**Product**
A remote-control humanoid toy robot, 260 mm tall, for children who play on floors and tables.

**Buyer**
A toy importer sells it to retail chains under several names and renegotiates the price every season. Each chain wants its own colours without new tooling. This is a cheap product, and cost decides between workable solutions.

**What it does**
- Travels, turns on the spot and appears to walk, at 0.15 m/s or more on a hard floor.
- Head, arms and hands take poses and keep them while it moves, with 20 g in a hand.
- Plays sounds, lights its eyes and reacts to a hand held before its chest.
- Stands on a 5° slope with both arms held forward.

**Size and mass**
- With arms hanging, it fits a window box 180 mm wide and 100 mm deep inside.
- 450 g at most, ready to play.

**Power**
- 3.7 V supply; drive motors of 1.2 W each at most.
- 1.5 hours of play, recharged within 3 hours.

**Must work with**
- The set's infrared remote (38 kHz), usually held above the toy.
- The set's 5 V charging lead, with a 3.5 x 1.35 mm barrel plug.

**Safety and abuse**
- EN 71-1: 90 N pull along an arm for ten seconds, and 0.34 N m of twist on parts that a child can grip. No small part may come off.
- A 20 N push on a foot, from any side, with the body held.
- A jammed drive must not overheat.

**Volume and maker**
- 200,000 a year.
- The maker moulds plastic toys and assembles them by hand. Moulds should open in a straight line wherever possible. The line has powered screwdrivers, and no joint may need adjusting.

# The design

**Appearing to walk without balancing**

True walking means carrying the body over one foot at a time. The legs stand 25.6 mm either side of the middle, so each step needs sideways joints at hip and ankle as well as a swing. That is at least six geared motors and a balance control, which a cheap toy can't carry.

I keep both feet on the floor instead. Each has a driven pair of wheels at the back and a free roller in front. Both drives together make it travel, and opposed drives make it spin. If the legs can swing, driving one foot ahead looks like a step. Two motors do everything.

Wheel axle and roller stand 27 mm behind and 24.5 mm ahead of the hip. I estimate the centre of mass at 122 mm up, so a 5° slope moves it 10.7 mm. Both arms held forward, about 50 g of 390 g with their centres 50 mm out, move it another 6.4 mm. That leaves about 7 mm before it tips over the roller.

**A leg that keeps its sole flat**

A stiff leg hinged at the hip would tilt the foot by the swing angle. At 12° the 51.5 mm between axle and roller would put one of them 11 mm in the air. So thigh and hidden link form a parallelogram, both 52 mm between pivots. A swing of 12° moves a foot 11 mm each way, and an arc slot in the thigh stops it.

Something must also stop the body from swinging on both legs at once. A rocker rod, pivoted upright in the pelvis, sends one thigh back as the other goes forward. Its tips bear 9 mm below the hip axis. If a child forces both legs the same way, each tip must give 9 x tan 12° = 1.9 mm. A 2 mm wire reaching 33.3 mm from its pivot does that at 3 x 206,000 x 0.785 x 1.9 / 33.3³ = 25 N. The stress passes 1,000 MPa, so it is spring wire, which bears about 1,200 MPa at 2 mm.

The foot push sizes the other two rods. I use 30 N for reserve:

- Fore and aft, the link lies 11.3 mm from the thigh's line and carries 30 x 90 / 11.3 = 240 N. It hangs 8 mm outside the pelvis on a 3 mm rod: 240 x 8 / 2.65 = 725 MPa.
- Sideways, the 4 mm hip axle sees 30 x 142 / 6.28 = 680 MPa.

Mild steel would stay bent, so both are spring wire too, good for about 1,000 MPa at these sizes. At the worst end of the swing the link's lever shrinks to 9.6 mm, but the specified 20 N then gives only 187 N, and the link buckles at about 480 N. The hip's stop adds at most 20 x 52 / 13 = 80 N to the link's rod, which makes 806 MPa.

**Fitting 49:1 above the floor**

A brushed size 130 motor gives 0.6 mN m at 9,000 rpm within 1.2 W. Through 49.2:1 the 22 mm tyres turn at 183 rpm, or 0.21 m/s. At 70% efficiency the axle gets 0.6 x 49.2 x 0.7 = 21 mN m, or 1.9 N at the tread.

Two stages would be cheaper, but from 8-tooth pinions they need wheels of 56 teeth. At module 0.5 that is a 14 mm radius on an axle 11 mm above the floor. Three stages with 28, 30 and 30 teeth stay under 7.9 mm. Even so, the gear case clears the floor by only about 1.4 mm, so this is a toy for hard floors.

The pinion on the motor is bought in brass. The first and axle gears are moulded in acetal, and the second in nylon, so no acetal gear runs on another. The same drive goes into both feet, unmirrored, which halves its tools.

There is no slip clutch. The driver holds a motor to 0.6 A, which gives 31 mN m at the axle or 2.8 N at the tread. The wheels of one foot carry about 0.9 N, so the tyres slip first.

**Poses that hold without motors**

Motors in the arms would cost more than the whole drive. The child sets the pose, and friction keeps it. Plain plastic pegs pinched between shells are cheapest, but a moulding that is 0.1 mm off can lose the pinch. A 1.5 mm O-ring squeezed to 1.15 mm forgives that: its pressure falls from about 1.2 to 0.7 N per mm of length.

On the axis where the arm spreads, the weak case is 0.7 x 26.7 mm = 19 N at a 4.25 mm radius. With a total friction of about 1 over both faces, that holds 80 mN m, while the arm and 20 g ask about 25. Elbow, wrist, thumb and neck work alike, with at least 55, 28, 15 and 21 mN m against 15, 2, 5 and 1.

The shoulder's fore-and-aft swing clicks instead, on a 24-tooth acetal wheel and a leaf. I estimate 57 mN m there, against about 30 needed. Creep of the loaded leaf isn't in that and must be worked out; a thicker leaf would make up for it.

The twist test needs either a stop or a joint that never stops. Shoulder, spread, elbow, neck and thumb have stops; at the shoulder 0.34 N m becomes 41 N on a lug 8.2 mm out. The wrist carries no wire, so it simply turns all the way round.

**Shells, colours and moulds**

At 200,000 a year, injection-moulded ABS shells are the natural choice, with 1.7 mm walls, or 1.5 mm in the arms. Each section of a limb is two halves. Where a joint's axis lies in the split, its bearing and flange open into the seam; where it crosses the split, peg and bore run along the mould's pull. Either way most moulds open straight. Only the ears, inner thighs, thigh plates, pelvis front and crest need side slides.

Colour comes from the pellet: yellow and black pieces are separate mouldings, so a new chain needs no new tool. Visor, crest and chest windows are smoked polycarbonate, which passes red and infrared light. Upper-arm halves, links and drives serve both sides.

**Power and wires**

The torso holds a 900 mAh lithium polymer cell, a 27 mm speaker, the main board and a sensor board behind the chest. The cell is 10 mm thick and sets the back's depth of 26.5 mm. A 6 mm cell of the same outline would save about 4 mm there, but it holds 500 mAh and lasts only an hour of unbroken driving. The remote's receiver sits in the crown under the crest, where it sees a hand-held remote from all round.

Two wires to each motor pass through pelvis, thigh and knee close to the pivots. Five pass up the neck's axis, where turning only twists them. Seven plugs, no two alike, can't be swapped on the line.

**Building and mending it**

Drives, legs, arms and head are built separately. Each leg slides from its side onto the three rods in the pelvis front, and closing the pelvis back locks it. Head, arms and legs are then laid in the torso front, the leads plugged in and the back screwed on. There are 47 screws in three sizes. A repairer prises off the thigh plates and fits new ones.

**Check against the brief**

- **Size:** met, at 260 mm tall, about 157 mm wide with arms hanging and 88 mm deep.
- **Mass:** met by estimate, at 390 g.
- **Speed:** met in plain travel, at 0.21 m/s at the motor's rated point. In steps the slower foot must still roll at 0.09 m/s to average 0.15, and the moves must be timed for that.
- **Slope:** not shown, and to be tested, because pivot play lets the torso pitch 1 to 3° and only the drag of the gears keeps it from rolling. The pitch takes at most 122 x tan 3° = 6.4 of the 7 mm left; tighter link pivots would cut it.
- **Holding a pose with 20 g:** met by calculation at the joints with O-rings; the shoulder's click is to be tested.
- **Supply and motor power:** met, at 3.7 V and 1.2 W.
- **Play time:** met by estimate with a new cell, even in unbroken driving. With sound it draws about 0.5 A, so 1.5 hours take 0.5 x 1.5 = 0.75 Ah. A fifth more covers my guess at the draw, which makes the cell's 0.9 Ah. Worn to 80%, it gives 0.72 Ah, so the draw must then stay under 0.48 A.
- **Charging:** 900 mAh at 0.45 A takes 2 hours plus the final taper; to be tested against 3. At 0.25 A it would take 3.6 hours.
- **Remote and charging lead:** the socket suits the plug, but only 8.3 mm of a 9.5 mm barrel goes in, so its contact is to be tested. The remote's range is to be tested too, and from the sides the receiver is in sight only from 10° above level.
- **Turning, stepping, sound, eyes and reaction to a hand:** to be tested.
- **Arm pull:** to be tested. The wrist sees 90 / 23.8 = 3.8 MPa, and I estimate 23 MPa at the shoulder's root.
- **Twist and small parts:** to be tested.
- **Foot push:** met by calculation for the link and the rods, also at the hip's stops; the stops themselves and the plastic bearings are to be tested.
- **Jammed drive:** limited to 0.6 A; the motor's temperature is to be tested.
- **Colours:** met.
- **Maker's limits:** no joint is adjusted, but seven mouldings need side slides.
- **Cost:** not costed; tools, parts and assembly must be priced before release.

One weakness I accept: moves are timed, not measured, so a replayed dance drifts on a different floor.

design.py (build123d, millimetres) builds the pieces and their assembly, and ends with product, the parts list, where each made piece names the folder of its shop programs. Its other words: bodies: what moves as one, the first standing still; joins: how the copies of a body hold; joints: a tree, each at 0 in the pose drawn; stops: copies that meet at the end of a range; loops: pins that close a linkage; couples: gears, screws, belts and cables; followers: pushed along until they touch; rolls: how it runs on the floor; cables: drawn only; order: each copy with the way it comes from, and how far; show: about six seconds of the product at work; along: threaded on before the wire is fixed; bends: pressed aside as the other moves; yearly: how many are made in a year; spec: the ratings, loads, sizes and flows of such a product; drives: what moves each axis; tools: tool points with their payload. Part 1 of 4:

FILE: design.py
"""Smart Bot: a 260 mm infrared-controlled humanoid toy that rolls and shuffles on geared wheels in its feet.

Left and right are the robot's own: its left is +x, and it faces -y.
Shells are drawn as seen along their mould's pull: (u, v) is (y, z) for a side pull and (x, z) for a
front or back pull, and h is the height above the seam.
"""
import math
from collections import namedtuple
from functools import cache

from build123d import *


LEFT, RIGHT, FRONT, BACK, UP, DOWN = (1, 0, 0), (-1, 0, 0), (0, -1, 0), (0, 1, 0), (0, 0, 1), (0, 0, -1)
SIDES = (1, -1)


def polar(centre, radius, angle):
    return centre[0] + radius * math.cos(math.radians(angle)), centre[1] + radius * math.sin(math.radians(angle))


def pair(u, v):
    return [(u, v), (-u, v)]


def both_sides(half):
    """An outline that is symmetric about u = 0, from its one side."""
    return [*half, *((-u, v) for u, v in reversed(half) if u)]


def symmetric(rows):
    return [(level, *both_sides(points)) for level, *points in rows]


def chamfered(rows):
    """Sections from (level, front, back, height, front chamfer, back chamfer)."""
    return [(level, (a, h - ca), (a + ca, h), (b - cb, h), (b, h - cb)) for level, a, b, h, ca, cb in rows]


# ---- Mouldings in general
WALL, THIN_WALL, RIB = 1.7, 1.5, 1.2
DRAFT, PIN_DRAFT = 1.2, 0.8
RUN, SLIP, TIGHT, ON_STEEL = 0.3, 0.1, 0.04, 0.03  # on a diameter: running, located or cemented, a push fit, pressed on a knurled rod
PIVOT, ON_WIRE = 0.1, 0.06  # on a diameter: a moulded bore that turns on drawn wire, and one that is pressed on it
LEAD_IN = 0.3
OVERRUN = 1.5  # a shell's form runs on past its seam and is trimmed there
ROUND = 99  # a corner that is rounded from the middle of one side to the middle of the next
Screw = namedtuple("Screw", "d length head pilot post well boss seat")
BODY_SCREW = Screw(d=2.3, length=8, head=4.4, pilot=1.85, post=4.8, well=4.8, boss=7.2, seat=2.6)
SMALL_SCREW = Screw(d=2, length=6, head=3.8, pilot=1.6, post=4.2, well=4.2, boss=6.4, seat=2.2)
CASE_SCREW_LENGTH = 10
SPIGOT = 1  # a post enters the boss of the other half by this much
ROD_D, ROD_CHAMFER = 2, 0.2  # shafts, rods and ISO 2338 pins
STOP_T = 2.2  # a rib that stops a joint under the 0.34 N m of the EN 71-1 torque test
# Snap hooks have a square ledge, so that no small part comes off; a repairer prises the cover off and fits a new one
HOOK_T, BARB, BARB_NOSE = 1, 0.45, 1.8

# ---- Friction rings
# The joints that are posed by hand and have no detent hold by O-rings of 70 Shore A. Squeezed 23% it presses with 1.2 N a mm of its length,
# and with 0.7 N where a moulding is 0.1 off. The least hold, against what the limb and 20 g in the claw ask, in mN m:
# spread 80 against 25, elbow 55 against 15, wrist 28 against 2, thumb 15 against 5, neck (greased) 21 against 1.
CORD, GLAND, BEAD = 1.5, 1.15, (0.3, 0.6)  # the bead keeps a ring on its stub: high, wide
NECK_RING, SPREAD_RING, ELBOW_RING, WRIST_RING, THUMB_RING = 12, 7, 5, 5, ROD_D  # bores

# ---- Skeleton
LEG_X = 25.6
HIP, KNEE, ANKLE = (0, 142), (2, 90), (14, 34)
LINK_OFFSET = (-11, -7)
LINK_TOP, LINK_FOOT = [(y + LINK_OFFSET[0], z + LINK_OFFSET[1]) for y, z in (HIP, KNEE)]
ROCKER_Z = 133
SHOULDER, SHOULDER_TILT, ARM_OUT = (30, 201), 18, 12.5
ELBOW, WRIST_Z, THUMB = (0, -32), -67.7, (-4.5, -74)  # in the arm's frame, whose origin is the spread axis
NECK_Z = 214.3
HIP_SWING, NECK_TURN, SHOULDER_BACK, SHOULDER_UP, SPREAD, ELBOW_BEND, THUMB_OPEN = 12, 45, 45, 135, 90, 70, 40

# ---- Lower leg: x = 0 is the leg's seam
SOLE_Z, SHIN_TOP = 2.5, 87.5
SHIN = [  # z, then (y, h) from front to back
    (19, (-15, 10), (-11, 15), (12, 19.5), (26, 15), (29, 7)),
    (31, (-18.5, 12), (-14, 16.5), (12, 21.5), (29, 17), (33, 8)),
    (41, (-20, 13), (-15.2, 17.8), (12, 22), (30.5, 18), (35.5, 8)),
    (52, (-19.2, 12.6), (-14.6, 17.2), (11, 21.6), (29, 18), (34, 8)),
    (63, (-18.8, 12), (-14.6, 15.6), (9, 19.6), (24.5, 16.8), (29.5, 8)),
    (75, (-21, 12), (-16.8, 15.4), (5, 16.7), (18, 15.4), (22.5, 8)),
    (SHIN_TOP, (-23.2, 12), (-19, 15.3), (2, 15.5), (12, 15), (15.5, 8))]
SHIN_CORNERS = (1.2, 1.5, ROUND, ROUND, ROUND)
SHIN_BEVEL = [(-27, 80.5), (-18, 89.5), (-27, 89.5)]
FOOT = [  # y, then (z, h) from sole to instep
    (-43, (9.5, 6), (11.5, 10), (17, 10), (19.6, 7.5), (21, 4)),
    (-40.5, (6.4, 11), (9.4, 16.6), (19, 16), (23.6, 11.5), (25.2, 5)),
    (-35, (4.4, 15.5), (8, 21.3), (19.4, 20.3), (26.8, 13.6), (29.2, 6)),
    (-26.5, (3.2, 19.2), (6.8, 23.4), (20.4, 22.5), (29.5, 15), (32.6, 6.5)),
    (-14, (SOLE_Z, 21), (6, 23.7), (22, 23), (30.5, 15.5), (35, 7)),
    (2, (SOLE_Z, 21), (6, 23.7), (23.5, 23.1), (30.5, 16), (35, 7)),
    (18, (SOLE_Z, 21), (6, 23.6), (23, 23), (30, 16), (34, 7)),
    (32, (SOLE_Z, 20.2), (6, 23), (22, 22), (29, 15.5), (32, 7)),
    (40, (SOLE_Z, 17), (6, 20.2), (20.5, 19.3), (26.5, 13.5), (28.5, 6)),
    (44, (3, 11), (6, 14), (18, 13.5), (22.5, 10), (24, 5))]
FOOT_CORNERS = (2.5, 2.5, 3.5, ROUND, ROUND)
INSTEP = [(0, [(-26.5, 30), (-21, 46.5), (-12, 46.5), (-12, 26), (-24, 26)]),
          (7.5, [(-26.2, 30), (-20.8, 46.2), (-12.2, 46.2), (-12.2, 26.2), (-23.8, 26.2)]),
          (9.5, [(-24.2, 30), (-19.4, 44.5), (-13, 44.5), (-13, 27), (-22.8, 27)]),
          (16.5, [(-21, 29.8), (-16, 37), (-13.5, 37), (-13.5, 27.5), (-20, 27.5)])]
INSTEP_HOLLOW = [(0, [(-24.4, 29.5), (-19.9, 44), (-15, 44), (-15, 28)]), (7, [(-24.2, 29.6), (-19.7, 43.8), (-15.2, 43.8), (-15.2, 28.2)]),
                 (13, [(-20.6, 29.8), (-17, 38), (-15.4, 38), (-15.4, 28.4)])]
TRIM = [(-29, 38), (-28.5, 28.5), (-23, 20.5), (-10, 19.5), (-4, 9), (31, 9), (36, 14), (47, 14), (47, 24), (38, 24), (32, 17), (-1, 17), (-8, 25),
        (-20, 26), (-24, 30.5), (-24.8, 38)]
TRIM_RISE = 0.4
ANKLE_DISC = [(0, 10), (13, 10), (12.6, 22.2), (11, 23.8), (7, 23.8), (6.6, 23.3), (5, 23.3), (4.6, 23.8), (0, 23.8)]  # (radius, h)
ANKLE_R, ANKLE_H, ANKLE_DISH = 12.6, 23.4, [(8.6, 23.8), (5.6, 22), (0, 22)]  # the inner disc is dished
FORK_H, KNEE_R, KNEE_H, KNEE_PEG, KNEE_PEG_H = 10.9, 10, 17, 8, 8.4  # the hollow pegs take the link's whole force back
KNEE_PLAY = 0.2  # at the mouth of the drafted peg's bore, and across the fork
KNEE_DISC = [(0, FORK_H), (KNEE_R, FORK_H), (9.8, 15.6), (8.2, KNEE_H), (5, KNEE_H), (4.6, 16.5), (3.4, 16.5), (3, KNEE_H), (0, KNEE_H)]
KNEE_BLOCK, KNEE_BLOCK_H = [(7, 78), (7, 94), (16.5, 94), (18, 84), (15, 78)], 12.6
KNEE_GAP = (-17.6, 12.4, 84.6, 102)  # y, y, z, z
LEG_SCREWS = [(-35.5, 18), (-10.5, 52), (21, 52), (6, 74)]
WHEEL_GAP, ROLLER_GAP = (17, 37, 13), (-33.4, -15.8, 5.6)  # y, y, h
PIN_BOSS_WALL = 1.3

# ---- Wheel drive
WHEEL_D, WHEEL_W, WHEEL_X, HUB_D, TREADS, TREAD = 22, 3.2, 3.7, 17, 24, 0.5
WHEEL_BOSS = (6.2, 4)  # across, long: it stands proud of the tyre, which keeps 0.5 off the cases at either end of the axle's float
TYRE_STRETCH, TYRE_STUDS, TYRE_STUD = 0.4, 6, (0.5, 1.2, 3)  # studs on the wheel drive the tyre and keep it on: high, wide, long
AXLE, AXLE_X, AXLE_LENGTH = (27, WHEEL_D / 2), -6, 25
AXLE_D, AXLE_COLLAR = 3, (4, 2 * WHEEL_X - WHEEL_BOSS[1])  # the wheels stop on the collar, the gear on the step down to ROD_D
ROLLER_D, ROLLER_W, ROLLER_PIN = 18, 10, 20
ROLLER = (-24.5, ROLLER_D / 2)
MODULE, PINION, FIRST, SECOND, THIRD, SHIFT, MESH_PLAY, BACKLASH = 0.5, 8, 28, 30, 30, 0.4, 0.1, 0.03
ADDENDUM = (0.9, 1.15)  # pinion, wheel: a contact ratio of 1.25, and of 1.07 with the shafts 0.1 too far apart
MESH_ANGLES = (152, 185, 184)  # from each shaft to the next, from the axle to the motor
SECOND_AT = polar(AXLE, MODULE * (PINION + THIRD) / 2 + MESH_PLAY, MESH_ANGLES[0])
FIRST_AT = polar(SECOND_AT, MODULE * (PINION + SECOND) / 2 + MESH_PLAY, MESH_ANGLES[1])
MOTOR_AT = polar(FIRST_AT, MODULE * (PINION + FIRST) / 2 + MESH_PLAY, MESH_ANGLES[2])
RATIO = FIRST * SECOND * THIRD / PINION**3
MOTOR_D, MOTOR_FLATS, MOTOR_LENGTH, MOTOR_NOSE, MOTOR_TAIL, MOTOR_SHAFT = 20, 15, 25, (6, 1.6), (10, 2), 10.6  # size 130; the pinion is pressed flush
MOTOR_TAB = (3, -22.5, 2)  # from the middle, from the face, high
MOTOR_X, TRAY_FLOOR, TRAY_RIM, LID_X = 6, 8.5, 11.35, 16.9
GEAR_W, GEAR_GAP, GEAR_HUB, GEAR_PIN = 2.4, 0.3, 3.6, (1.5, 12)
GEAR_X = [TRAY_FLOOR + GEAR_GAP + k * (GEAR_W + GEAR_GAP) for k in range(3)]
GEAR_ROOM, CASE_WALL = 0.4, 1.2
CASE_PLATE = [(-9, 5.2), (-12.2, 11), (-12.6, 18), (-17, 24), (-14, 29), (14, 31.5), (31, 29.5), (32.5, 10), (30, 5.2)]
CASE_SCREWS, CASE_EAR = [(14, 27.5), (-4, 26)], 6.4
CASE_PEGS, CASE_PEG, CASE_POST = [(27, 26), (-12.5, 25)], 2.4, 4.4

# ---- Thigh
THIGH_TOP, THIGH_END = 151.5, 94.5
THIGH_OUTER = chamfered([(THIGH_END, -24, 10, 14, 3.5, 3), (112, -21.4, 11.8, 12.25, 3.5, 3), (129, -18.8, 13.8, 10.55, 3.5, 3),
                         (144.5, -16.4, 14, 9, 3.2, 3), (150, -11, 10, 6.4, 2.4, 2.4), (THIGH_TOP, -4, 4, 4.6, 1.8, 1.8)])
THIGH_INNER = chamfered([(THIGH_END, -24, 10, 15.4, 3, 3), (112, -21.4, 11.8, 15.2, 3, 3), (115.5, -20.9, 12.2, 13, 3, 3),
                         (124.5, -19.5, 13.3, 12.8, 3, 3), (129, -18.8, 13.8, 7, 2.2, 2.2), (144.5, -16.4, 14, 7, 2.2, 2.2),
                         (150, -11, 10, 7, 2.2, 2.2), (THIGH_TOP, -4, 4, 6.4, 1.8, 1.8)])
THIGH_SIDE, THIGH_FLARE = 14, 0.1  # the outer face at the knee end, and its slope
HIP_H, TONGUE_R = 7, 7.5
# Each leg turns on the hip axle in two bearings 22 apart, and leans 0.3 degrees at most: 0.7 at the foot, against a gap of 3.2 between the feet.
# 30 N sideways on a foot puts 680 MPa in the axle, which is of spring wire, and 190 N on each bearing.
HIP_AXLE, HIP_BOSS, HIP_FLOAT = (4, 66), (7.2, 2), 0.15  # across, long; the outer bearing: across, h of its mouth; to each side
STUB_D, STUB_H, STUB_COLLAR, STUB_LUG = 7.2, 15, 10, (5.8, 2)  # the lug behind the pelvis's wall keeps the leg on: reach, thick
HIP_WIRES = ((0, 148.4), 6, 2)  # the window for the motor's lead: middle, wide, high
THIGH_SCREWS = [(5, 125), (1, 111)]
LINK_GAP = (-17.8, -5.4, 9)  # y, y, h
PLATE = [(-12.5, 144), (7, 144), (10.5, 139), (7, 109), (2, 104.3), (-6, 103), (-13, 104.5), (-17, 110), (-14, 134)]
PLATE_T, PLATE_BEVEL, PLATE_RIBS, PLATE_RIB = 3, 1.6, [(-5.5, 110.5), (-5.5, 116), (-5.5, 121.5)], (11, 1.8, 25, 0.5)  # long, wide, angle, deep
PLATE_CATCH, PLATE_HOOKS, PLATE_CATCH_H = (-5, 119), (6, 4.8), 5.5  # over both hooks, wide
LINK_EYE, LINK_WEB, LINK_TOP_W, LINK_SKIRT_W, LINK_PIN, LINK_SPIGOT = 6, 3, 8.4, 17, 24, (4.8, 6.5)  # the spigot: across, h
LINK_SKIRT = [(-15.8, 81.5), (-14.2, 81.5), (-14.2, 99), (-15.8, 99)]
LINK_GUIDE, LINK_GUIDE_Z, LINK_FLOAT = (6, 1), 128, 0.2  # a rib under the link's eye: long, thick; its height; its gap to the web
# 30 N fore or aft on each sole puts 240 N in a link (15 MPa, and half its buckling load) and 730 MPa in the link rod, which is of spring wire.
LINK_ROD_D, LINK_ROD = 3, 66  # like the other two rods, it is shut in between the thighs' outer walls
ROCKER_ROD, ROCKER_WINDOW = 67, (5, 3.2)  # it passes the thigh's inner wall freely, to a fork on the outer one
ROCKER_ARM = ROCKER_ROD / 2 - ROD_CHAMFER
ROCKER_FORK = [(9.5, 0.82), (5.5, 1.38), (3.5, 2.5), (3.5, 3.1), (9.5, 3.25)]  # one cheek, (h, y): it bears on the rod's tip

# ---- Pelvis
PELVIS_X, PELVIS_FLOOR, WAIST_Z = 17.6, 127.5, 152.5
PELVIS = symmetric([(PELVIS_FLOOR, (11.5, 7), (7.5, 11)), (132, (PELVIS_X, 13), (11.5, 17)), (140, (PELVIS_X, 14.5), (12.5, 18)),
                    (WAIST_Z - 0.1, (PELVIS_X, 14.5), (12.5, 18))])
PELVIS_SCREWS = pair(4.5, 148.2)
AXLE_SEAT, LINK_SEAT = (8.6, 10, 145.3), (14.3, 7.5, 138)  # ribs that clamp the hip axle: x, x, top; pads for the link rod: x, h, top
COLLAR_X, COLLAR_Y, COLLAR_LIP, COLLAR_TOP = 13.3, 12, 15.8, 156
PELVIS_GUARD = both_sides([(4.5, 128.3), (6.5, 130), (6.5, 136)])
ROCKER_PIVOT, ROCKER_BODY, ROCKER_SLEEVE, ROCKER_RIB = 2.8, 4.4, 12, (137, 138.5)

# ---- Torso
SHOULDER_SLOPE = math.tan(math.radians(SHOULDER_TILT))
ARMPIT_X, YOKE_X = [SHOULDER[0] + (SHOULDER[1] - z) * SHOULDER_SLOPE for z in (189, 211.5)]
CHEST = symmetric([  # z, then (x, h) from the side to the middle
    (WAIST_Z, (24, 10), (19, 16.5), (8, 19.6)), (158, (23.6, 10), (18.8, 16.3), (8, 19.6)), (160.5, (22.8, 9.6), (18.2, 15.8), (8, 19.6)),
    (166, (28, 10.5), (22, 18), (9, 21.8)), (173, (31, 11), (25, 19), (10, 23.4)), (189, (ARMPIT_X, 11), (28, 19.5), (13, 25.5)),
    (201, (SHOULDER[0], 12), (25, 18.8), (11, 24.4)), (211.5, (YOKE_X, 10), (22, 16), (10, 21)), (NECK_Z, (21.5, 8), (18, 12), (9, 15))])
BACK_H = 26.5  # leaves room for a cell 10 thick between boards and speaker
SPINE = symmetric([
    (WAIST_Z, (24, 10), (19, 15.5), (12, 17.5)), (158, (23.6, 10), (18.8, 15.4), (12, 17.5)), (160.5, (22.8, 9.6), (18.2, 15.4), (12, 18)),
    (166, (28, 10.5), (22.5, 22.5), (13, BACK_H)), (173, (31, 11), (25, 22.5), (14, BACK_H)), (189, (ARMPIT_X, 11), (28, 23), (16, BACK_H)),
    (201, (SHOULDER[0], 12), (25.5, 22.5), (16, BACK_H)), (211.5, (YOKE_X, 10), (22, 21.5), (14, 25.5)),
    (NECK_Z, (21.5, 8), (18, 17.5), (11, 20.5))])
BREASTPLATE = both_sides([(11.5, 209.5), (17.5, 212), (21.5, 210.5), (25, 200), (28.7, 190.5), (26, 174.5), (14.7, 170.3), (10.5, 179), (5.6, 182.3),
                          (0, 183)])
BREAST_RISE, BREAST_BEVEL = 2, 1.2
BELLY = both_sides([(4.5, 179.6), (8.6, 176.6), (12.2, 168.5), (10.5, 164), (5.4, 163.4), (5.4, 159.5)])
RIB_PANEL = {FRONT: [(14.5, 168), (26.5, 172.2), (36, 172.2), (36, 162.4), (12.5, 162.4)], BACK: [(25, 172.2), (36, 172.2), (36, 162.4), (21, 162.4)]}
BELT_BAND = {FRONT: [(15.4, 153.4), (30, 153.4), (30, 157.6), (13, 157.6)], BACK: [(13, 153.4), (30, 153.4), (30, 157.6), (13, 157.6)]}
LOWER_PANEL = [(25.8, 186), (24.2, 176.3), (16.4, 173), (14.6, 176.8), (20, 180)]
PANEL_RISE = 0.8
ACCENT = [(20.5, 208.3), (12.2, 200.8), (16.6, 191.5), (13.3, 179.8), (20.5, 183.8), (26.6, 190.8)]
ACCENT_T, ACCENT_SEAT, ACCENT_PEGS, TRIM_PEG = 1.2, 0.5, [(18.5, 202.5), (20, 188.5)], 2.4
APRON, APRON_H = both_sides([(8.5, 160), (13.3, 151.8), (8, 137.3), (4, 135)]), (18.3, 21.4)
BELT_PLATE = both_sides([(3.7, 157.6), (5.1, 155.8), (8.5, 155.5), (11, 151.3), (7.8, 147.1), (6.8, 147), (6.8, 141.1), (4.5, 138.6)])
BELT_T, BELT_LINE, BELT_PEGS, BELT_STEP = 1.6, 147, [(0, 149), (0, 142)], both_sides([(3.3, 157), (4.5, 155.3), (3.8, 153.6)])
YOKE, YOKE_H = [(14.8, 213.4), (16.4, 217), (17.6, 217), (22, 213.4)], 11
SENSOR_Z, SENSOR_PITCH, WINDOW_D, WINDOW_LIP, WINDOW_H = 190.3, 10, (6.4, 8.4), 0.9, (23.4, 24.5, 27)
MODE_Z, MODE_KEY, MODE_H = 200.4, both_sides([(3.4, 3), (2.9, -3)]), 27.2
POWER_Z, POWER_KEY, POWER_H = 172, [polar((0, 0), 4.7, 60 * k) for k in range(6)], 25
KEY_SEAT, KEY_LIP, KEY_GAP, KEY_TRAVEL = 21.2, 1, 0.3, 0.25  # the gap keeps a long key from holding its switch down
TORSO_SCREWS = pair(14.5, 207.5) + pair(15.5, 162)
NECK_D, NECK_BORE, NECK_FLANGE, NECK_LUG, NECK_FLANGE_Z = 13, 9, 18, (10.5, 4), (210.8, 212.3)
NECK_RING_Z = NECK_FLANGE_Z[0] - SLIP - CORD / 2

# ---- Electrics
RECEIVER_RELIEF = (9, 0.6)  # in the baffle, over the receiver's solder joints
SENSOR_BOARD, SENSOR_BOARD_Z, SENSOR_BOARD_H, SENSOR_SCREWS = (30, 37, 1.2), 185.5, 15.6, [*pair(11, 179.5), (10.5, 200.6)]
BAFFLE_T, TACT = 1.4, (6, 3.5, 3.5, 4.3)  # a 6 x 6 x 4.3 tact switch: side, body, plunger, height
MAIN_BOARD, MAIN_BOARD_Z, MAIN_BOARD_H, MAIN_SCREWS = (45, 35, 1.2), 184, 9.2, pair(19.3, 170) + pair(19.3, 195.5)
Series = namedtuple("Series", "pitch extra wide high plug_top wire amps")  # a socket is longer than its poles by extra
FINE = Series(pitch=1.25, extra=3, wide=3.2, high=4.2, plug_top=5.2, wire=0.8, amps=1)  # Molex PicoBlade, 28 AWG
POWER = Series(pitch=2, extra=3.9, wide=4.5, high=6, plug_top=8, wire=1.1, amps=2)  # JST PH, 24 AWG
Lead = namedtuple("Lead", "piece series poles x z")
LEADS = {  # no two plugs are alike; the middle pole of the right motor's is empty
    "cell": Lead("Cell", POWER, 3, 11.6, 170.5), "speaker": Lead("Speaker", POWER, 2, -17.8, 176.2), "ports": Lead("Port", FINE, 4, -12, 170.5),
    "left motor": Lead("Two-pole", FINE, 2, 3.4, 170.5), "right motor": Lead("Three-pole", FINE, 3, -3.8, 170.5),
    "sensors": Lead("Sensor", FINE, 7, -8, 197.3), "head": Lead("Head", FINE, 5, 8, 197.3)}
SPEAKER_D, SPEAKER_Z, SPEAKER_H = 27, 191, (19.7, 22.5, 24.3)
GRILLE = [(10, 199), (18, 195), (20, 191), (18, 187), (10, 183)]  # length, z
CELL, CELL_Z, CELL_H, CELL_PLAY = (37, 25, 10), 189, 6.2, 0.5  # a 102535 pouch cell, with its protection board and its lead at one end
CELL_ROOM, PAD = 12, (30, 20, 2.5)  # the cell may swell 1 into its soft pad
CELL_LEAD_Z, CELL_NOTCH = 177.4, 3
CLAMP_H, CLAMP_T = CELL_H + CELL_ROOM, 1.2
HOLDER_T, HOLDER_EARS, HOLDER_TAB = 1.4, (23.3, 182), (16.5, 170.5)
HOLDER_SCREWS = pair(*HOLDER_EARS) + pair(*HOLDER_TAB)
JACK, JACK_AT, JACK_BORE, JACK_PIN = (5.6, 6.4, 11), (6.5, 170), 3.8, 1.3  # for a 3.5 x 1.35 barrel plug
PLUG_WELL = 8.4  # takes the plug's grip, so that 8.3 of its 9.5 mm barrel go in
SLIDE, SLIDE_AT, SLIDE_KNOB, SLIDE_TRAVEL = (8.6, 4.4, 4.7), (-4.5, 170), (2, 5), 2  # an SS12D07 slide switch
PORT_H = 23.7
SLIDE_PINS, JACK_TAGS, TERMINAL = (-2, 0, 2), (-1.6, 1.6), (0.7, 0.4, 3)  # the switch's middle pin is the common; wide, thick, long
PORT_SLOT, PORT_GATE = 2.6, (0, 2.6)  # the holder's slot for pins and wires, and the gap that lets the wires in: x, x
SPEAKER_NOTCH = (4, 225)  # in the clamp's ring, for the speaker's lead: wide, angle
EYE_PADS, RECEIVER_PADS, SENSOR_PADS = (0, 228.6), (0, 244.2), (-9.8, 202)  # (x, z) of the solder holes on the small boards

# ---- Head
HEAD_FLOOR, HEAD_TOP = 214.7, 258.3
FACE = symmetric([  # z, (x, h) at the temple, (x, h) at the brow
    (HEAD_FLOOR, (9.5, 7), (4.5, 19.5)), (217.5, (12.6, 9), (5, 23.8)), (222, (15.8, 11.5), (6.5, 25.4)), (229, (18.2, 13), (9, 25.2)),
    (237, (19.2, 13.5), (10, 24.4)),
    (244, (19.3, 13), (10, 23.2)), (250, (17.6, 10.5), (8.8, 20)), (254.5, (13.8, 7.5), (6.6, 15)), (257.2, (8.6, 4.6), (4.1, 9.2)),
    (HEAD_TOP, (3.4, 2), (1.6, 3.8))])
NAPE = symmetric([
    (HEAD_FLOOR, (9.5, 5), (4.5, 10.5)), (217.5, (12.6, 7), (6, 15)), (222, (15.8, 9.5), (7.5, 19.8)), (229, (18.2, 11.5), (8.6, 23.4)),
    (237, (19.2, 12.2), (9.2, 24.8)),
    (244, (19.3, 11.8), (9.2, 23.8)), (250, (17.6, 10), (8.4, 20.6)), (254.5, (13.8, 7.6), (6.6, 15.6)), (257.2, (8.6, 4.7), (4.1, 9.6)),
    (HEAD_TOP, (3.4, 2), (1.6, 4))])
VISOR = both_sides([(0, 241.6), (5.3, 243.6), (6.9, 245.3), (13.8, 245.7), (13.2, 232.6), (7.5, 229.6), (0, 228.3)])
GEM = both_sides([(4.5, 247.9), (5.1, 246.4), (0, 243.9)])
VISOR_RIM = both_sides([(6, 249), (9, 246.9), (12.5, 246.7), (14.1, 245.9), (14.5, 243), (14.4, 238), (14, 232), (8, 228.3), (0, 227)])
VISOR_DEPTH = (0.4, WALL + 0.1, 3)
VISOR_BACK, VISOR_INSIDE = 13.5, 25.8
BROW = both_sides([(5.2, 249.6), (6.9, 246.4), (5.2, 244), (0, 241.9)])
VISOR_LAND = [(-19.3, 233.2), (-19.1, 238), (-18.7, 242), (-17.4, 245.2), (-25, 245.2), (-25, 233.2)]  # blunts the window's sides, (y, z)
CHIN = both_sides([(3.9, 215.6), (5, 217.4), (7.8, 218.4), (9.4, 222.6), (6.6, 227.6), (0, 226.6)])
FACE_RISE = 0.6
CREST, CREST_T, CREST_GAP, CREST_STEM = both_sides([(4.7, -18), (7.3, -13), (9.7, -5), (9.7, 4), (6.8, 14), (4.5, 24.5)]), 1.5, 0.2, (6.7, 4.4, 256.3)
CREST_END, CREST_HOOKS, CREST_CATCH_Z = 248, (10.4, 4), (252.4, 256.6)  # over both hooks, wide
EAR_AT, EAR_TILT, EAR_NECK, EAR_FLANGE, EAR_GRIP = (19.1, 233.5), 6, 7, 9.6, 2.7
EAR = [(9.3, 0), (9, 1.5), (7.2, 2.3), (6.8, 1.9), (5.8, 2.1), (5.4, 2.7), (2.6, 3), (2.2, 3.3), (2.1, 4.7), (1.3, 5.5), (0, 5.5)]  # (radius, height)
EAR_NOTCHES, EAR_NOTCH = 6, (7.6, 1.2, 1.1)  # in the rim: from this radius, wide, height of the floor
HEAD_SCREWS, HEAD_PEGS = pair(9.8, 250.4), pair(12, 225)
EYE_BOARD, EYE_BOARD_T, EYE_BOARD_H, EYE_SCREWS = both_sides([(8, 220), (8, 229), (12, 231), (12, 246)]), 1.2, 11.6, pair(4.6, 223.4)
EYE_Z, EYE_X, DOT_PITCH, DOT_D, MASK, MASK_H = 236.8, 4.7, 2.9, 1.4, (21, 11.6), 14  # each lamp shows up to 30 degrees off its hole
MASK_RIBS = pair(MASK[0] / 2 - 1, EYE_Z)  # they bear on the visor
EYE_REST, EYE_REST_GAP, EYE_REST_DRAFT = (4, 0.9), 0.2, 0.6  # each arm of the cross at its tip: long, thick
GROMMET_BORE, GROMMET_HOLE, GROMMET_LIP = 2.6, 6, (8.5, 1.2)
# The receiver's lens stands in an opening of the crown, under the crest: it is in sight from the level at front and back, and from 10 degrees up at the sides
RECEIVER, RECEIVER_Z, RECEIVER_LENS, CROWN_WINDOW = (6, 7, 3), 253.2, 4, (9.6, 11)  # the opening: wide, h

# ---- Shoulder cap, in the arm's frame
CAP = [  # h, outline (x, z)
    (0, [(-12, 13.7), (0.5, 14), (10.2, 10.7), (12, -3), (5.2, -9.8), (-6.5, -14.2), (-12, -13.4)]),
    (8, [(-11.8, 13.2), (0.5, 13.4), (9.6, 10.3), (11.1, -2.6), (4.7, -9), (-6.5, -13.3), (-11.8, -12.6)]),
    (12.5, [(-11.6, 11.6), (0, 11.9), (7.6, 9.4), (9, 0.5), (3.4, -5), (-6.5, -8.8), (-11.6, -8.8)]),
    (14.4, [(-11, 9.6), (-0.5, 10), (6, 8.2), (7.2, 2.6), (2.2, -1.6), (-6.5, -3), (-11, -3.2)])]
CAP_PANEL, CAP_PANEL_H = [(-10.6, 9.4), (-0.5, 9.8), (5.8, 8), (6.9, 2.7), (2, -1.3), (-10.6, -2.6)], (14, 15.1)
CAP_FIN, CAP_FIN_H = [(-7, 13), (2, 16.2), (6.5, 11.3), (0.5, 11.5)], 4.5
CAP_SLOT_H, CAP_PEG, CAP_PEG_D = 5.6, (-9.5, 11.3), 1.4
ROOT_D, ROOT_BORE, ROOT_FLANGE, ROOT_X, ROOT_KEY, ROOT_LUG = 10.8, 5, 13.6, (-14.5, -16.1, -20), 3.1, (8.2, 4)
ROOT_PAD = (-13, -9.8, -9, 11)  # backs the cap's wall behind the root: x, x, z, z
SPREAD_SEAT = 7.2
DETENT_R, DETENT_DEPTH, DETENT_TEETH, DETENT_W = 7, 0.6, 24, 3.4
STRIP, STRIP_SPAN, STRIP_Z, STRIP_PRELOAD = (27, 1.4, 3.4), 23.4, -7.5, 0.6  # the preload also takes up the root's play in the torso
STRIP_WAIST = 0.8  # the leaf thins toward its seats, so that it bends evenly
# Until the back is on, a strip leans 2.5 outward and 0.7 sideways at most; its tapered end and the funnel of its pocket catch that
STRIP_TAPER, STRIP_FUNNEL, STRIP_ROOM = (1, 0.7), (3, 2, 0.8), 1  # long, deep; long, outward, sideways; behind the strip

# ---- Upper arm and forearm
BALL_R, BALL_W, ARM_NECK_H = 9.4, 5.2, 6
UPPER_ARM = chamfered([(-25.5, -8, 8, 9.8, 2, 2), (-23.8, -9.5, 9.5, 10, 3, 3), (-18.6, -9.5, 9.5, 10, 3, 3), (-16.6, -7.4, 7.4, 8.2, 2.4, 2.4)])
ARM_NECK = chamfered([(-21, -5, 5, ARM_NECK_H, 2, 2), (-3, -5, 5, ARM_NECK_H, 2, 2)])
UPPER_ARM_SCREW = (0, -18.5)
ELBOW_R, ELBOW_H, ELBOW_TONGUE, ELBOW_LUG, ELBOW_POST, ELBOW_SEAT = 6.5, (5, 10.2), 6.2, (8.7, 2.4), 4.4, 6.6
ELBOW_CAP, ELBOW_WELL = (11, 1.1), (8.6, 7.6)
FOREARM_OUTER = chamfered([(WRIST_Z, -7.6, 7.6, 8.6, 2.6, 2.6), (-58, -9.8, 9.8, 12, 4, 4), (-55, -10.2, 10.3, 12.3, 4.2, 4.2),
                           (-46.5, -10.6, 11.2, 12.1, 4.2, 4.2), (-38.9, -8, 9.6, 10.2, 2.8, 2.8)])
FOREARM_INNER = chamfered([(WRIST_Z, -7.6, 7.6, 6.2, 2.2, 2.2), (-58, -9.8, 9.8, 6.8, 2.4, 2.4), (-55, -10.2, 10.3, 8.6, 3, 3),
                           (-46.5, -10.6, 11.2, 10.2, 3.6, 3.6), (-38.9, -8, 9.6, 10.8, 2.8, 2.8)])
FOREARM_PANEL = both_sides([(0, -52.5), (5.4, -49.5), (5, -58.5), (3.4, -65.5)])
FOREARM_SCREW, FOREARM_PEG = (0, -50.5), (0, -58)
# The wrist carries no wire and turns all round, so its peg is never twisted by more than its ring's 50 mN m (5 MPa)
WRIST_D, WRIST_BORE, WRIST_FLANGE, WRIST_FLANGE_Z = 6, 2.4, 8, (-66, -63.6)
WRIST_RING_Z = WRIST_FLANGE_Z[1] + SLIP + CORD / 2

# ---- Hand
HAND_TOP = -68
HAND = [  # x, then (y, z) of one side from wrist to fingertips
    (-10, [(9.6, HAND_TOP), (11.6, -71.5), (11.6, -97), (9.6, -99.6)]), (4, [(9.2, -68.3), (11.3, -71.8), (11.3, -94.6), (9.2, -97)]),
    (7.6, [(8.2, -68.5), (10.9, -72.6), (10.9, -90.6), (8.8, -92.8)]), (10.6, [(6.8, -74), (9.8, -77), (9.8, -84), (7.8, -86)]),
    (12, [(5.6, -77.5), (8, -79.2), (8, -81.6), (6.6, -83)])]
GRIP = [(-3.6, -67), (-7.6, -71), (-7.6, -75.5), (-4.5, -78.2), (0, -81), (2, -87), (0.6, -91), (-6.5, -93.2), (-8.8, -96), (-7.4, -100.5)]  # the inside of the claw, (x, z)
PALM = [(0, HAND_TOP), (-6.8, -68.3), (-8.6, -71), (-8.6, -75.8), (-5, -78.8), (-0.5, -81.5), (1.3, -87), (0, -90.4), (-7, -92.4), (-9.4, -95.4),
        (-8.8, -97.4),
        (-7.2, -97.2), (-7.6, -95.8), (-6.1, -93.8), (1.1, -91.7), (2.9, -87), (0.8, -80.5), (-4.1, -77.5), (-7.1, -75.1), (-7.1, -71.4),
        (-5.9, -69.5), (0, -69.3)]
PALM_Y, HEEL_Y, PALM_SCREW, PALM_SEAT, PALM_T = 9.2, 7.6, (1.5, -85.2), 3, 1.2
KNUCKLE, KNUCKLE_D = (3.8, -91.4), 5.6
HAND_VENTS, FINGER_LINES = (-4.6, 0, 4.6), (-4.4, 0, 4.4)
FINGER_RIDGES, FINGER_RIDGE = (-87.8, -91.2, -94.6), (14.6, 1.7, 0.6)  # across the back of the fingers: long, wide, high
THUMB_Y, THUMB_W, THUMB_HUB, THUMB_PIN, THUMB_LUG = -3.4, 4, 2.4, 8, (4, 3.2)
THUMB_GAP, THUMB_BOX_T = 5, 1.8  # with the hand held, 0.34 N m on the thumb puts 24 MPa in its tail and its stop
THUMB_KNUCKLES, THUMB_KNUCKLE = [(-6.2, -6), (-4.7, -11.2)], (3.2, 0.6)  # on both faces: across, high
THUMB_SHAPE = [(-0.6, 1.8), (-4.2, -1), (-9, -6), (-6.6, -12.6), (-2, -16.6), (-0.4, -15), (-3.4, -10.4), (-3.6, -6), (1.2, -1.6)]  # from its pin


# ======================================================================== Forms

def spot(pull, u, v, h):
    x, y, z = pull
    return Vector(x * h, u, v) if x else Vector(u, y * h, v) if y else Vector(u, v, z * h)


def slope(angle):
    return math.tan(math.radians(angle))


def rect(u0, u1, v0, v1):
    return [(u0, v0), (u1, v0), (u1, v1), (u0, v1)]


def around(at, width, height):
    return rect(at[0] - width / 2, at[0] + width / 2, at[1] - height / 2, at[1] + height / 2)


def shifted(outline, du, dv, side=1):
    return [(side * (u + du), v + dv) for u, v in outline]


def grown(outline, by):
    """The outline with each side moved out."""
    points = [Vector(*p) for p in outline]
    way = math.copysign(1, sum(a.cross(b).Z for a, b in zip(points, points[1:] + points[:1])))
    out = [(b - a).normalized().cross(Vector(0, 0, way)) for a, b in zip(points, points[1:] + points[:1])]
    return [tuple(p + (m + n) * (by / (1 + m.dot(n))))[:2] for p, m, n in zip(points, out[-1:] + out, out)]


def sides(points, corners=0):
    """The edges of a closed outline through the points, each corner rounded over the given length."""
    count = len(points)
    corners = corners if isinstance(corners, (list, tuple)) else [corners] * count

    def toward(k, other):
        way = points[other % count] - points[k]
        return points[k] + way * (0.5 if corners[k] == ROUND else min(corners[k] / way.length, 0.4))

    edges = []
    for k in range(count):
        if corners[k]:
            edges.append(Edge.make_bezier(toward(k, k - 1), points[k], toward(k, k + 1)))
        if not corners[k] == corners[(k + 1) % count] == ROUND:
            edges.append(Edge.make_line(toward(k, k + 1), toward((k + 1) % count, k)))
    return edges


def ring(points, corners=0):
    return Wire(sides(points, corners))


def block(pull, outline, h0, h1, corner=0):
    """An outline extruded straight along the pull."""
    with BuildPart() as feature:
        extrude(Face(ring([spot(pull, u, v, h0) for u, v in outline], corner)), amount=h1 - h0, dir=pull, clean=False)
    return feature.solid()


def prism(pull, outline, h0, h1, corner=0, draft=DRAFT, true_at=None):
    """An outline extruded from h0 to h1 and narrowing that way; it has its own size at h0, or at true_at."""
    lean = slope(draft) * math.copysign(1, h1 - h0)
    start = h0 if true_at is None else true_at
    with BuildPart() as feature:
        loft([Face(ring([spot(pull, u, v, h) for u, v in grown(outline, (start - h) * lean)], corner)) for h in (h0, h1)], ruled=True, clean=False)
    return feature.solid()


def turned(pull, at, profile):
    """A solid of revolution about the pull, from (radius, h)."""
    section = Face(Wire.make_polygon([spot(pull, at[0] + r * math.cos(1), at[1] + r * math.sin(1), h) for r, h in profile]))
    with BuildPart() as feature:
        revolve(section, Axis(spot(pull, *at, 0), pull), clean=False)
    return feature.solid()


def peg(pull, at, d, h0, h1, draft=0):
    """A round of diameter d at h0 that widens toward h1."""
    return turned(pull, at, [(0, h0), (d / 2, h0), (d / 2 + abs(h1 - h0) * slope(draft), h1), (0, h1)])


def bore(pull, at, d, h0, h1, draft=0):
    """A hole with a lead-in at its mouth h0; it narrows toward h1."""
    way = math.copysign(LEAD_IN, h1 - h0)
    return turned(pull, at, [(0, h0 - way), (d / 2 + LEAD_IN, h0 - way), (d / 2 + LEAD_IN, h0), (d / 2, h0 + way),
                             (d / 2 - abs(h1 - h0) * slope(draft), h1), (0, h1)])


def dowel(pull, at, d, h0, h1, draft=0):
    """A peg with a lead-in at its tip h1; it widens toward h0."""
    way = math.copysign(LEAD_IN, h1 - h0)
    return turned(pull, at, [(0, h0), (d / 2 + abs(h1 - h0) * slope(draft), h0), (d / 2, h1 - way), (d / 2 - LEAD_IN, h1), (0, h1)])


def drum(pull, axis, d, a, b, at=(0, 0)):
    """A round that lies in the seam along axis, from a to b, with draft on its end faces."""
    across = Vector(pull).cross(Vector(axis))
    lean = slope(DRAFT) * math.copysign(1, b - a)
    centre, along, up = spot(axis, *at, 0), Vector(axis), Vector(pull)
    wedge = Face(Wire.make_polygon([centre - across * d + along * (end + way * lean * h) + up * h
                                    for end, way, h in ((a, 1, -OVERRUN), (b, -1, -OVERRUN), (b, -1, d), (a, 1, d))]))
    return peg(axis, at, d, min(a, b) - 1, max(a, b) + 1) & Solid.extrude(wedge, across * 2 * d)


def lug(pull, centre, reach, width, angle, h0, h1):
    """A round-ended stop lug."""
    tip = polar(centre, reach, angle)
    a, b, c, d, e = [spot(pull, *polar(p, width / 2, angle + turn), h0) for p, turn in ((centre, -90), (tip, -90), (tip, 0), (tip, 90), (centre, 90))]
    outline = Wire([Edge.make_line(a, b), Edge.make_three_point_arc(b, c, d), Edge.make_line(d, e), Edge.make_line(e, a)])
    with BuildPart() as feature:
        extrude(Face(outline), amount=h1 - h0, dir=pull, clean=False)
    return feature.solid()


def hook(span, catch, root):
    """The outline (across, along) of a snap hook whose outer face lies at span / 2; it hangs from root down past catch."""
    out, tip = span / 2, catch - BARB_NOSE
    return [(out - HOOK_T - abs(root - tip) * slope(PIN_DRAFT), root), (out - HOOK_T, tip), (out - 0.2, tip), (out + BARB, catch - 0.4),
            (out + BARB, catch - SLIP / 2), (out, catch - SLIP / 2), (out, root)]


def ring_stub(ring, start, middle):
    """Carries a friction ring, whose middle is at the given height, behind a bead."""
    (high, wide), way = BEAD, math.copysign(1, middle - start)
    bead = middle + way * (CORD / 2 + SLIP)
    return turned(UP, (0, 0), [(0, start), (ring / 2, start), (ring / 2, bead - way * high), (ring / 2 + high, bead),
                               (ring / 2 + high, bead + way * wide), (0, bead + way * wide)])


def ring_seat(pull, half_width, z):
    """The rib in a shell whose notch squeezes a friction ring."""
    return prism(pull, around((0, z), 2 * half_width, RIB - 0.2), 26, 0, draft=PIN_DRAFT, true_at=0)


def make_friction_ring(bore_d):
    with BuildPart() as o_ring:
        Torus((bore_d + CORD) / 2, CORD / 2)
    return o_ring.part


def behind(pull, h=0):
    """All that lies beyond the seam."""
    return block(pull, rect(-300, 300, -300, 300), h - 40, h)


def facing(points):
    return sum((a.cross(b) for a, b in zip(points, points[1:] + points[:1])), Vector()).normalized()


def offset_net(net, inset, pull):
    """A net of sections with every facet moved in by inset; the open side moves out."""
    pull, last = Vector(pull), len(net) - 1
    middles = [sum(row, Vector()) / len(row) for row in net]
    way = math.copysign(1, facing(net[0]).dot(middles[-1] - middles[0]))
    out = []
    for k, row in enumerate(net):
        end = facing(row) * (way if k else -way) if k in (0, last) else None
        out.append([])
        for i, p in enumerate(row):
            normals = [((row[(i + di) % len(row)] - p) * di).cross((net[k + dk][i] - p) * dk).normalized() * way for di in (1, -1)
                       for dk in (1, -1) if 0 <= k + dk <= last]
            rows, wanted = [Vector(*(0.004 * (a == b) for b in range(3))) for a in range(3)], Vector()
            for n in normals + ([end] if end is not None else []):
                weight = 60 if abs(n.dot(pull)) < 0.06 or n.dot(pull) < -0.95 else 1
                rows = [r + n * (weight * part) for r, part in zip(rows, n)]
                wanted += n * (weight * inset * (0.3 if n.dot(pull) < -0.95 else -1))
            a, b, c = rows
            move = (b.cross(c) * wanted.X + c.cross(a) * wanted.Y + a.cross(b) * wanted.Z) / a.dot(b.cross(c))
            if end is not None:
                move += end * (inset * (0.3 if end.dot(pull) < -0.95 else -1) - move.dot(end))
            out[-1].append(p + move)
    return out


def faired(net, knots):
    """Sections at even steps on smooth curves through the given ones."""
    last, count, out = len(net) - 1, 2 * len(net), []
    rates = [[(q - p) / (knots[k + 1] - knots[k]) for p, q in zip(net[k], net[k + 1])] for k in range(last)]
    ways = [rates[0]]
    for k in range(1, last):
        share = (knots[k + 1] - knots[k]) / (knots[k + 1] - knots[k - 1])
        ways.append([p * share + q * (1 - share) for p, q in zip(rates[k - 1], rates[k])])
    ways.append(rates[-1])
    for step in range(count + 1):
        s = knots[-1] * step / count
        k = min(sum(s >= knot for knot in knots), last) - 1
        span = knots[k + 1] - knots[k]
        t = (s - knots[k]) / span
        out.append([a * ((1 + 2 * t) * (1 - t) ** 2) + p * (span * t * (1 - t) ** 2) + b * (t * t * (3 - 2 * t)) + q * (span * t * t * (t - 1))
                    for a, b, p, q in zip(net[k], net[k + 1], ways[k], ways[k + 1])])
    return out


def skin(net, pull, inset, corners, smooth=False):
    """The loft through a net of sections, inset by a wall's thickness."""
    knots = [0]
    for a, b in zip(net, net[1:]):
        knots.append(knots[-1] + sum((q - p).length for p, q in zip(a, b)) / len(a))
    net = offset_net(net, inset, pull) if inset else net
    corners = [c if c in (0, ROUND) else max(c - 0.4 * inset, 0.4) for c in corners]
    return Solid.make_loft([ring(row, corners) for row in (faired(net, knots) if smooth else net)], ruled=not smooth)


def half_net(pull, rows, lying=False, past=OVERRUN):
    """The sections of a half shell, drafted all round its seam. Rows stand along v, or along u if lying."""
    seam = [(row[1][0], row[0]) for row in rows] + [(row[-1][0], row[0]) for row in reversed(rows)]
    inward = [(u - a, v - b) for (u, v), (a, b) in zip(grown(seam, -slope(DRAFT)), seam)]
    net = []
    for k, (level, first, *middle, final) in enumerate(rows):
        (u0, v0), (u1, v1) = inward[k], inward[-1 - k]
        shear = v0 if k in (0, len(rows) - 1) else 0
        points = [(first[0] + u0 * h, level + v0 * h, h) for h in (-past, first[1])] + [(u, level + shear * h, h) for u, h in middle]
        points += [(final[0] + u1 * h, level + v1 * h, h) for h in (final[1], -past)]
        net.append([spot(pull, *((v, u) if lying else (u, v)), h) for u, v, h in points])
    return net


def hull(pull, rows, inset=0, corner=1, smooth=False, lying=False, past=OVERRUN):
    """The form of a half shell, lofted along its seam."""
    corners = corner if isinstance(corner, tuple) else (corner,) * (len(rows[0]) - 1)
    return skin(half_net(pull, rows, lying, past), pull, inset, (0, *corners, 0), smooth)


def mound(pull, rows, inset=0, corner=1):
    """The form of a half shell, lofted along its pull through (h, outline)."""
    (h0, first), (h1, second) = rows[:2]
    share = -OVERRUN / (h1 - h0)
    start = (h0 - OVERRUN, [(u + (a - u) * share, v + (b - v) * share) for (u, v), (a, b) in zip(first, second)])
    return skin([[spot(pull, u, v, h) for u, v in outline] for h, outline in (start, *rows[1:])], pull, inset, [corner] * len(first))


def height(form, pull, at):
    """How high the form's surface stands over a point of the seam."""
    return max(point.dot(Vector(pull)) for point, _ in form.find_intersection_points(Axis(spot(pull, *at, 0), pull)))


def panel(pull, base, raised, outline, bevel, corner=0.5):
    """A bevelled panel that stands on the form base and reaches up to the form raised."""
    foot, top = grown(outline, 0.2), grown(outline, -bevel)
    low = [(u, v, height(base, pull, p) - 0.4) for (u, v), p in zip(foot, outline)]
    high = [(u, v, height(raised, pull, (u, v)) + 0.3) for u, v in top]
    under, over = min(h for *_, h in low) - 4, max(h for *_, h in high) + 4
    rows = ([(u, v, under) for u, v in grown(foot, 0.3)], low, high, [(u, v, over) for u, v in grown(top, -0.3)])
    rings = [sides([spot(pull, *p) for p in row], corner) for row in rows]
    flanks = [Face.make_surface_from_curves(a, b) for lower, upper in zip(rings, rings[1:]) for a, b in zip(lower, upper)]
    return raised & Solid(Shell([*flanks, Face(Wire(rings[0])), Face(Wire(rings[-1]))]))


def cut(*solids):
    for solid in solids:
        add(solid, mode=Mode.SUBTRACT)


def join(*solids):
    for solid in solids:
        add(solid)


def keep(solid):
    add(solid, mode=Mode.INTERSECT)


def mirrored(part):
    with BuildPart() as other:
        add(mirror(part, about=Plane.YZ, mode=Mode.PRIVATE))
    return other.part


# ======================================================================== Screw bosses

def posts(pull, places, screw, top=-SPIGOT):
    """Posts that a screw cuts its thread in, from their top to the wall."""
    return [peg(pull, at, screw.post, top, 35, PIN_DRAFT) for at in places]


def pilots(pull, places, screw, form, top=-SPIGOT):
    """Their holes, cored on toward the wall."""
    floors = [min(height(form, pull, polar(at, screw.pilot / 2, a)) for a in range(0, 360, 90)) - WALL for at in places]
    return [bore(pull, at, screw.pilot, top, min(floor, top + 9 * screw.pilot), PIN_DRAFT) for at, floor in zip(places, floors)]


def bosses(pull, places, screw):
    """Hollow bosses that a screw's head is sunk in."""
    return [peg(pull, at, screw.boss, 0, 35, PIN_DRAFT) for at in places]


def wells(pull, places, screw):
    return [peg(pull, at, screw.well, screw.seat, 35, PIN_DRAFT) for at in places]


def screw_holes(pull, places, screw):
    """The well, the clearance hole and the socket for the other half's post."""
    return [*wells(pull, places, screw), *(peg(pull, at, screw.d + 0.2, 0, screw.seat + 1) for at in places),
            *(peg(pull, at, screw.post + 2 * SLIP, -1, SPIGOT) for at in places)]


def locator(pull, at, male, d=2):
    """A post with a peg, or the post that takes it."""
    return turned(pull, at, [(0, -1.4), (d / 2 - LEAD_IN, -1.4), (d / 2, -1.1), (d / 2, 0), (d / 2 + 0.9, 0), (d / 2 + 1.2, 28),
                             (0, 28)]) if male else peg(pull, at, d + 2.1, 0, 28, PIN_DRAFT)


def locator_hole(pull, at, d=2):
    return peg(pull, at, d + SLIP, 2, -1)


# ======================================================================== Lower leg

@cache
def foot_form(pull, inset=0):
    return hull(pull, FOOT, inset, FOOT_CORNERS, smooth=True, lying=True, past=2 * OVERRUN)

@cache
def lower_leg_form(pull, inset=0):
    """Shin, foot, ankle disc and knee block as one body."""
    with BuildPart() as form:
        add(hull(pull, SHIN, inset, SHIN_CORNERS, smooth=True))
        cut(prism(pull, grown(SHIN_BEVEL, inset), 20, -3, true_at=0))
        join(foot_form(pull, inset), prism(pull, grown(KNEE_BLOCK, -inset), -OVERRUN - 0.2 - inset / 2, KNEE_BLOCK_H - inset, 1, true_at=0))
        if not inset:
            add(turned(pull, ANKLE, ANKLE_DISC if pull == LEFT else [*ANKLE_DISC[:4], *ANKLE_DISH]))
        elif pull == LEFT:
            add(peg(pull, ANKLE, 2 * (ANKLE_R - inset), ANKLE_H - inset, 10, 2))
        else:
            add(turned(pull, ANKLE, [(0, 10), (ANKLE_R + 0.4 - inset, 10), (ANKLE_R - inset, ANKLE_H - inset), (ANKLE_DISH[0][0], ANKLE_H - inset),
                                     *((r, h - inset) for r, h in ANKLE_DISH[1:])]))
    return form.part


def lower_leg_openings(pull):
    """The mouth for knee and link, and the slots in the sole."""
    slots = [prism(pull, rect(y0, y1, -2, SOLE_Z + WALL + 2.5), -2, h, true_at=0) for y0, y1, h in (WHEEL_GAP, ROLLER_GAP)]
    return [prism(pull, rect(*KNEE_GAP), -2, FORK_H, true_at=FORK_H), *slots]


def knee_hollow(pull, inset=WALL):
    return peg(pull, KNEE, 2 * (KNEE_R - inset), KNEE_H - 0.3 - inset, FORK_H - 1, 3)


@cache
def lower_leg(pull):
    """One side of the shin and foot; the inner one takes the screws' heads."""
    outer, form = pull == LEFT, lower_leg_form(pull)
    pins = ((ROLLER, ROD_D, ROLLER_W, ROLLER_PIN), (LINK_FOOT, LINK_ROD_D, LINK_SKIRT_W, LINK_PIN))
    with BuildPart() as shell:
        join(form, turned(pull, KNEE, KNEE_DISC), mound(pull, INSTEP, corner=0.6))
        add(foot_form(pull, -TRIM_RISE) & prism(pull, TRIM, -2, 26, 1, PIN_DRAFT, true_at=12))
        with BuildPart(mode=Mode.SUBTRACT):
            join(lower_leg_form(pull, WALL), behind(pull), *lower_leg_openings(pull), knee_hollow(pull), mound(pull, INSTEP_HOLLOW, corner=0.6))
            cut(*(posts if outer else bosses)(pull, LEG_SCREWS, BODY_SCREW))
            cut(*(peg(pull, at, d + 2 * PIN_BOSS_WALL, width / 2 + RUN, 30, PIN_DRAFT) for at, d, width, _ in pins))
            cut(*(peg(pull, at, CASE_POST, CASE_WALL + SLIP / 2, 30, PIN_DRAFT) for at in CASE_PEGS))
        add(dowel(pull, KNEE, KNEE_PEG, KNEE_H - 1, KNEE_PEG_H, PIN_DRAFT))
        cut(peg(pull, KNEE, KNEE_PEG - 2.6, KNEE_H - 2, 0, PIN_DRAFT))
        cut(*(bore(pull, at, d + 0.14, width / 2 + RUN, pin / 2 + RUN, PIN_DRAFT) for at, d, width, pin in pins))
        if outer:
            join(*(dowel(pull, at, CASE_PEG - SLIP, 2, -3.5, PIN_DRAFT) for at in CASE_PEGS))
            cut(*pilots(pull, LEG_SCREWS, BODY_SCREW, form))
        else:
            cut(*(bore(pull, at, CASE_PEG + SLIP, CASE_WALL + SLIP / 2, 12, PIN_DRAFT) for at in CASE_PEGS),
                *screw_holes(pull, LEG_SCREWS, BODY_SCREW))
    return shell.part


def make_left_shin_outer():
    return lower_leg(LEFT)


def make_left_shin_inner():
    return lower_leg(RIGHT)


def make_right_shin_outer():
    return mirrored(lower_leg(LEFT))


def make_right_shin_inner():
    return mirrored(lower_leg(RIGHT))


# ======================================================================== Thigh

@cache
def thigh_form(pull, inset=0):
    """The thigh with its tongue, relieved for the shin's knee disc."""
    tongue_h = FORK_H - KNEE_PLAY - inset
    with BuildPart() as form:
        add(hull(pull, THIGH_OUTER if pull == LEFT else THIGH_INNER, inset))
        cut(peg(pull, KNEE, 2 * (KNEE_R + 0.4 + inset), tongue_h, 25, DRAFT))
        add(peg(pull, KNEE, 2 * (TONGUE_R - inset), tongue_h, -OVERRUN - 0.2 - inset / 2, DRAFT))
        if inset:
            add(prism(pull, around((KNEE[0], THIGH_END + 1), 7, 6), -OVERRUN - 0.2 - inset / 2, tongue_h - 0.5))
    return form.part


def thigh_openings(pull):
    """The way out for the link, and for the motor's wires."""
    y0, y1, h = LINK_GAP
    return [prism(pull, rect(y0, y1, THIGH_END - 1, THIGH_END + WALL + 1), -2, h, true_at=h),
            prism(pull, around((KNEE[0], KNEE[1] - TONGUE_R + 1), 7, 5), -2, 2.5)]


def swing_slot():
    """The arc in which the link's spigot runs, and which holds it ready for its rod; the ends stop the hip."""
    radius, middle = math.hypot(*LINK_OFFSET), math.degrees(math.atan2(LINK_OFFSET[1], LINK_OFFSET[0]))
    half = HIP_SWING - math.degrees(RUN / 2 / radius)
    with BuildPart() as slot:
        with BuildSketch(Plane.YZ.offset(-HIP_H - 1)):
            SlotArc(Edge.make_three_point_arc(*(polar(HIP, radius, middle + k * half) for k in (-1, 0, 1))), LINK_SPIGOT[0] + RUN)
        extrude(amount=WALL + 1.5)
    return slot.part


def pivot_bore(pull, at, d, mouth, end):
    """A drafted bore with a lead-in, which turns on wire of diameter d at its narrow end."""
    return bore(pull, at, d + PIVOT + 2 * abs(end - mouth) * slope(PIN_DRAFT), mouth, end, PIN_DRAFT)


def rocker_fork():
    """Two cheeks under the hip's boss; they lead the rocker rod's tip in."""
    ends = prism(LEFT, rect(-9, 9, ROCKER_Z - 2.5, HIP[1] - 1), 12, 0, draft=PIN_DRAFT, true_at=ROCKER_FORK[2][0])
    return [block(UP, [(h, HIP[0] + side * y) for h, y in ROCKER_FORK], ROCKER_Z - 5, HIP[1]) & ends for side in SIDES]


def link_guide():
    """A rib beside the link's web; it keeps the spigot in the slot of the other half, whose ends stop the hip."""
    tip = LINK_WEB / 2 + LINK_FLOAT
    return prism(LEFT, around((LINK_TOP[0], LINK_GUIDE_Z), *LINK_GUIDE), 16, tip, draft=PIN_DRAFT, true_at=tip)


def plate_catch():
    """The shaft that the plate's hooks pass, to catch under its end."""
    return prism(LEFT, grown(around(PLATE_CATCH, *PLATE_HOOKS), SLIP / 2), 16, PLATE_CATCH_H, draft=PIN_DRAFT, true_at=PLATE_CATCH_H)


@cache
def make_left_thigh_outer():
    with BuildPart() as shell:
        add(thigh_form(LEFT))
        with BuildPart(mode=Mode.SUBTRACT):
            join(thigh_form(LEFT, WALL), behind(LEFT), *thigh_openings(LEFT))
            cut(*bosses(LEFT, THIGH_SCREWS, BODY_SCREW), prism(LEFT, grown(around(PLATE_CATCH, *PLATE_HOOKS), RIB), 16, PLATE_CATCH_H,
                    draft=PIN_DRAFT, true_at=PLATE_CATCH_H))
            cut(peg(LEFT, HIP, *HIP_BOSS, 16, PIN_DRAFT), *rocker_fork(), link_guide())
        cut(plate_catch(), *screw_holes(LEFT, THIGH_SCREWS, BODY_SCREW), bore(LEFT, KNEE, KNEE_PEG + KNEE_PLAY, FORK_H - KNEE_PLAY, 5))
        cut(pivot_bore(LEFT, HIP, HIP_AXLE[0], HIP_BOSS[1], HIP_AXLE[1] / 2 - LEG_X + 2 * HIP_FLOAT))
    return shell.part


STUB_NECK = (LEG_X - PELVIS_X - HIP_FLOAT, LEG_X - PELVIS_X + WALL + HIP_FLOAT)


def stub_lug():
    """On the stub's back only, so that the leg slides on its rods past the pelvis front; the pelvis back then locks it."""
    reach, thick = STUB_LUG
    return peg(RIGHT, HIP, 2 * reach, STUB_NECK[1], STUB_NECK[1] + thick) & block(RIGHT, around((HIP[0] + reach, HIP[1]), 2 * reach - 1, STUB_D - 0.8), 0, STUB_H)
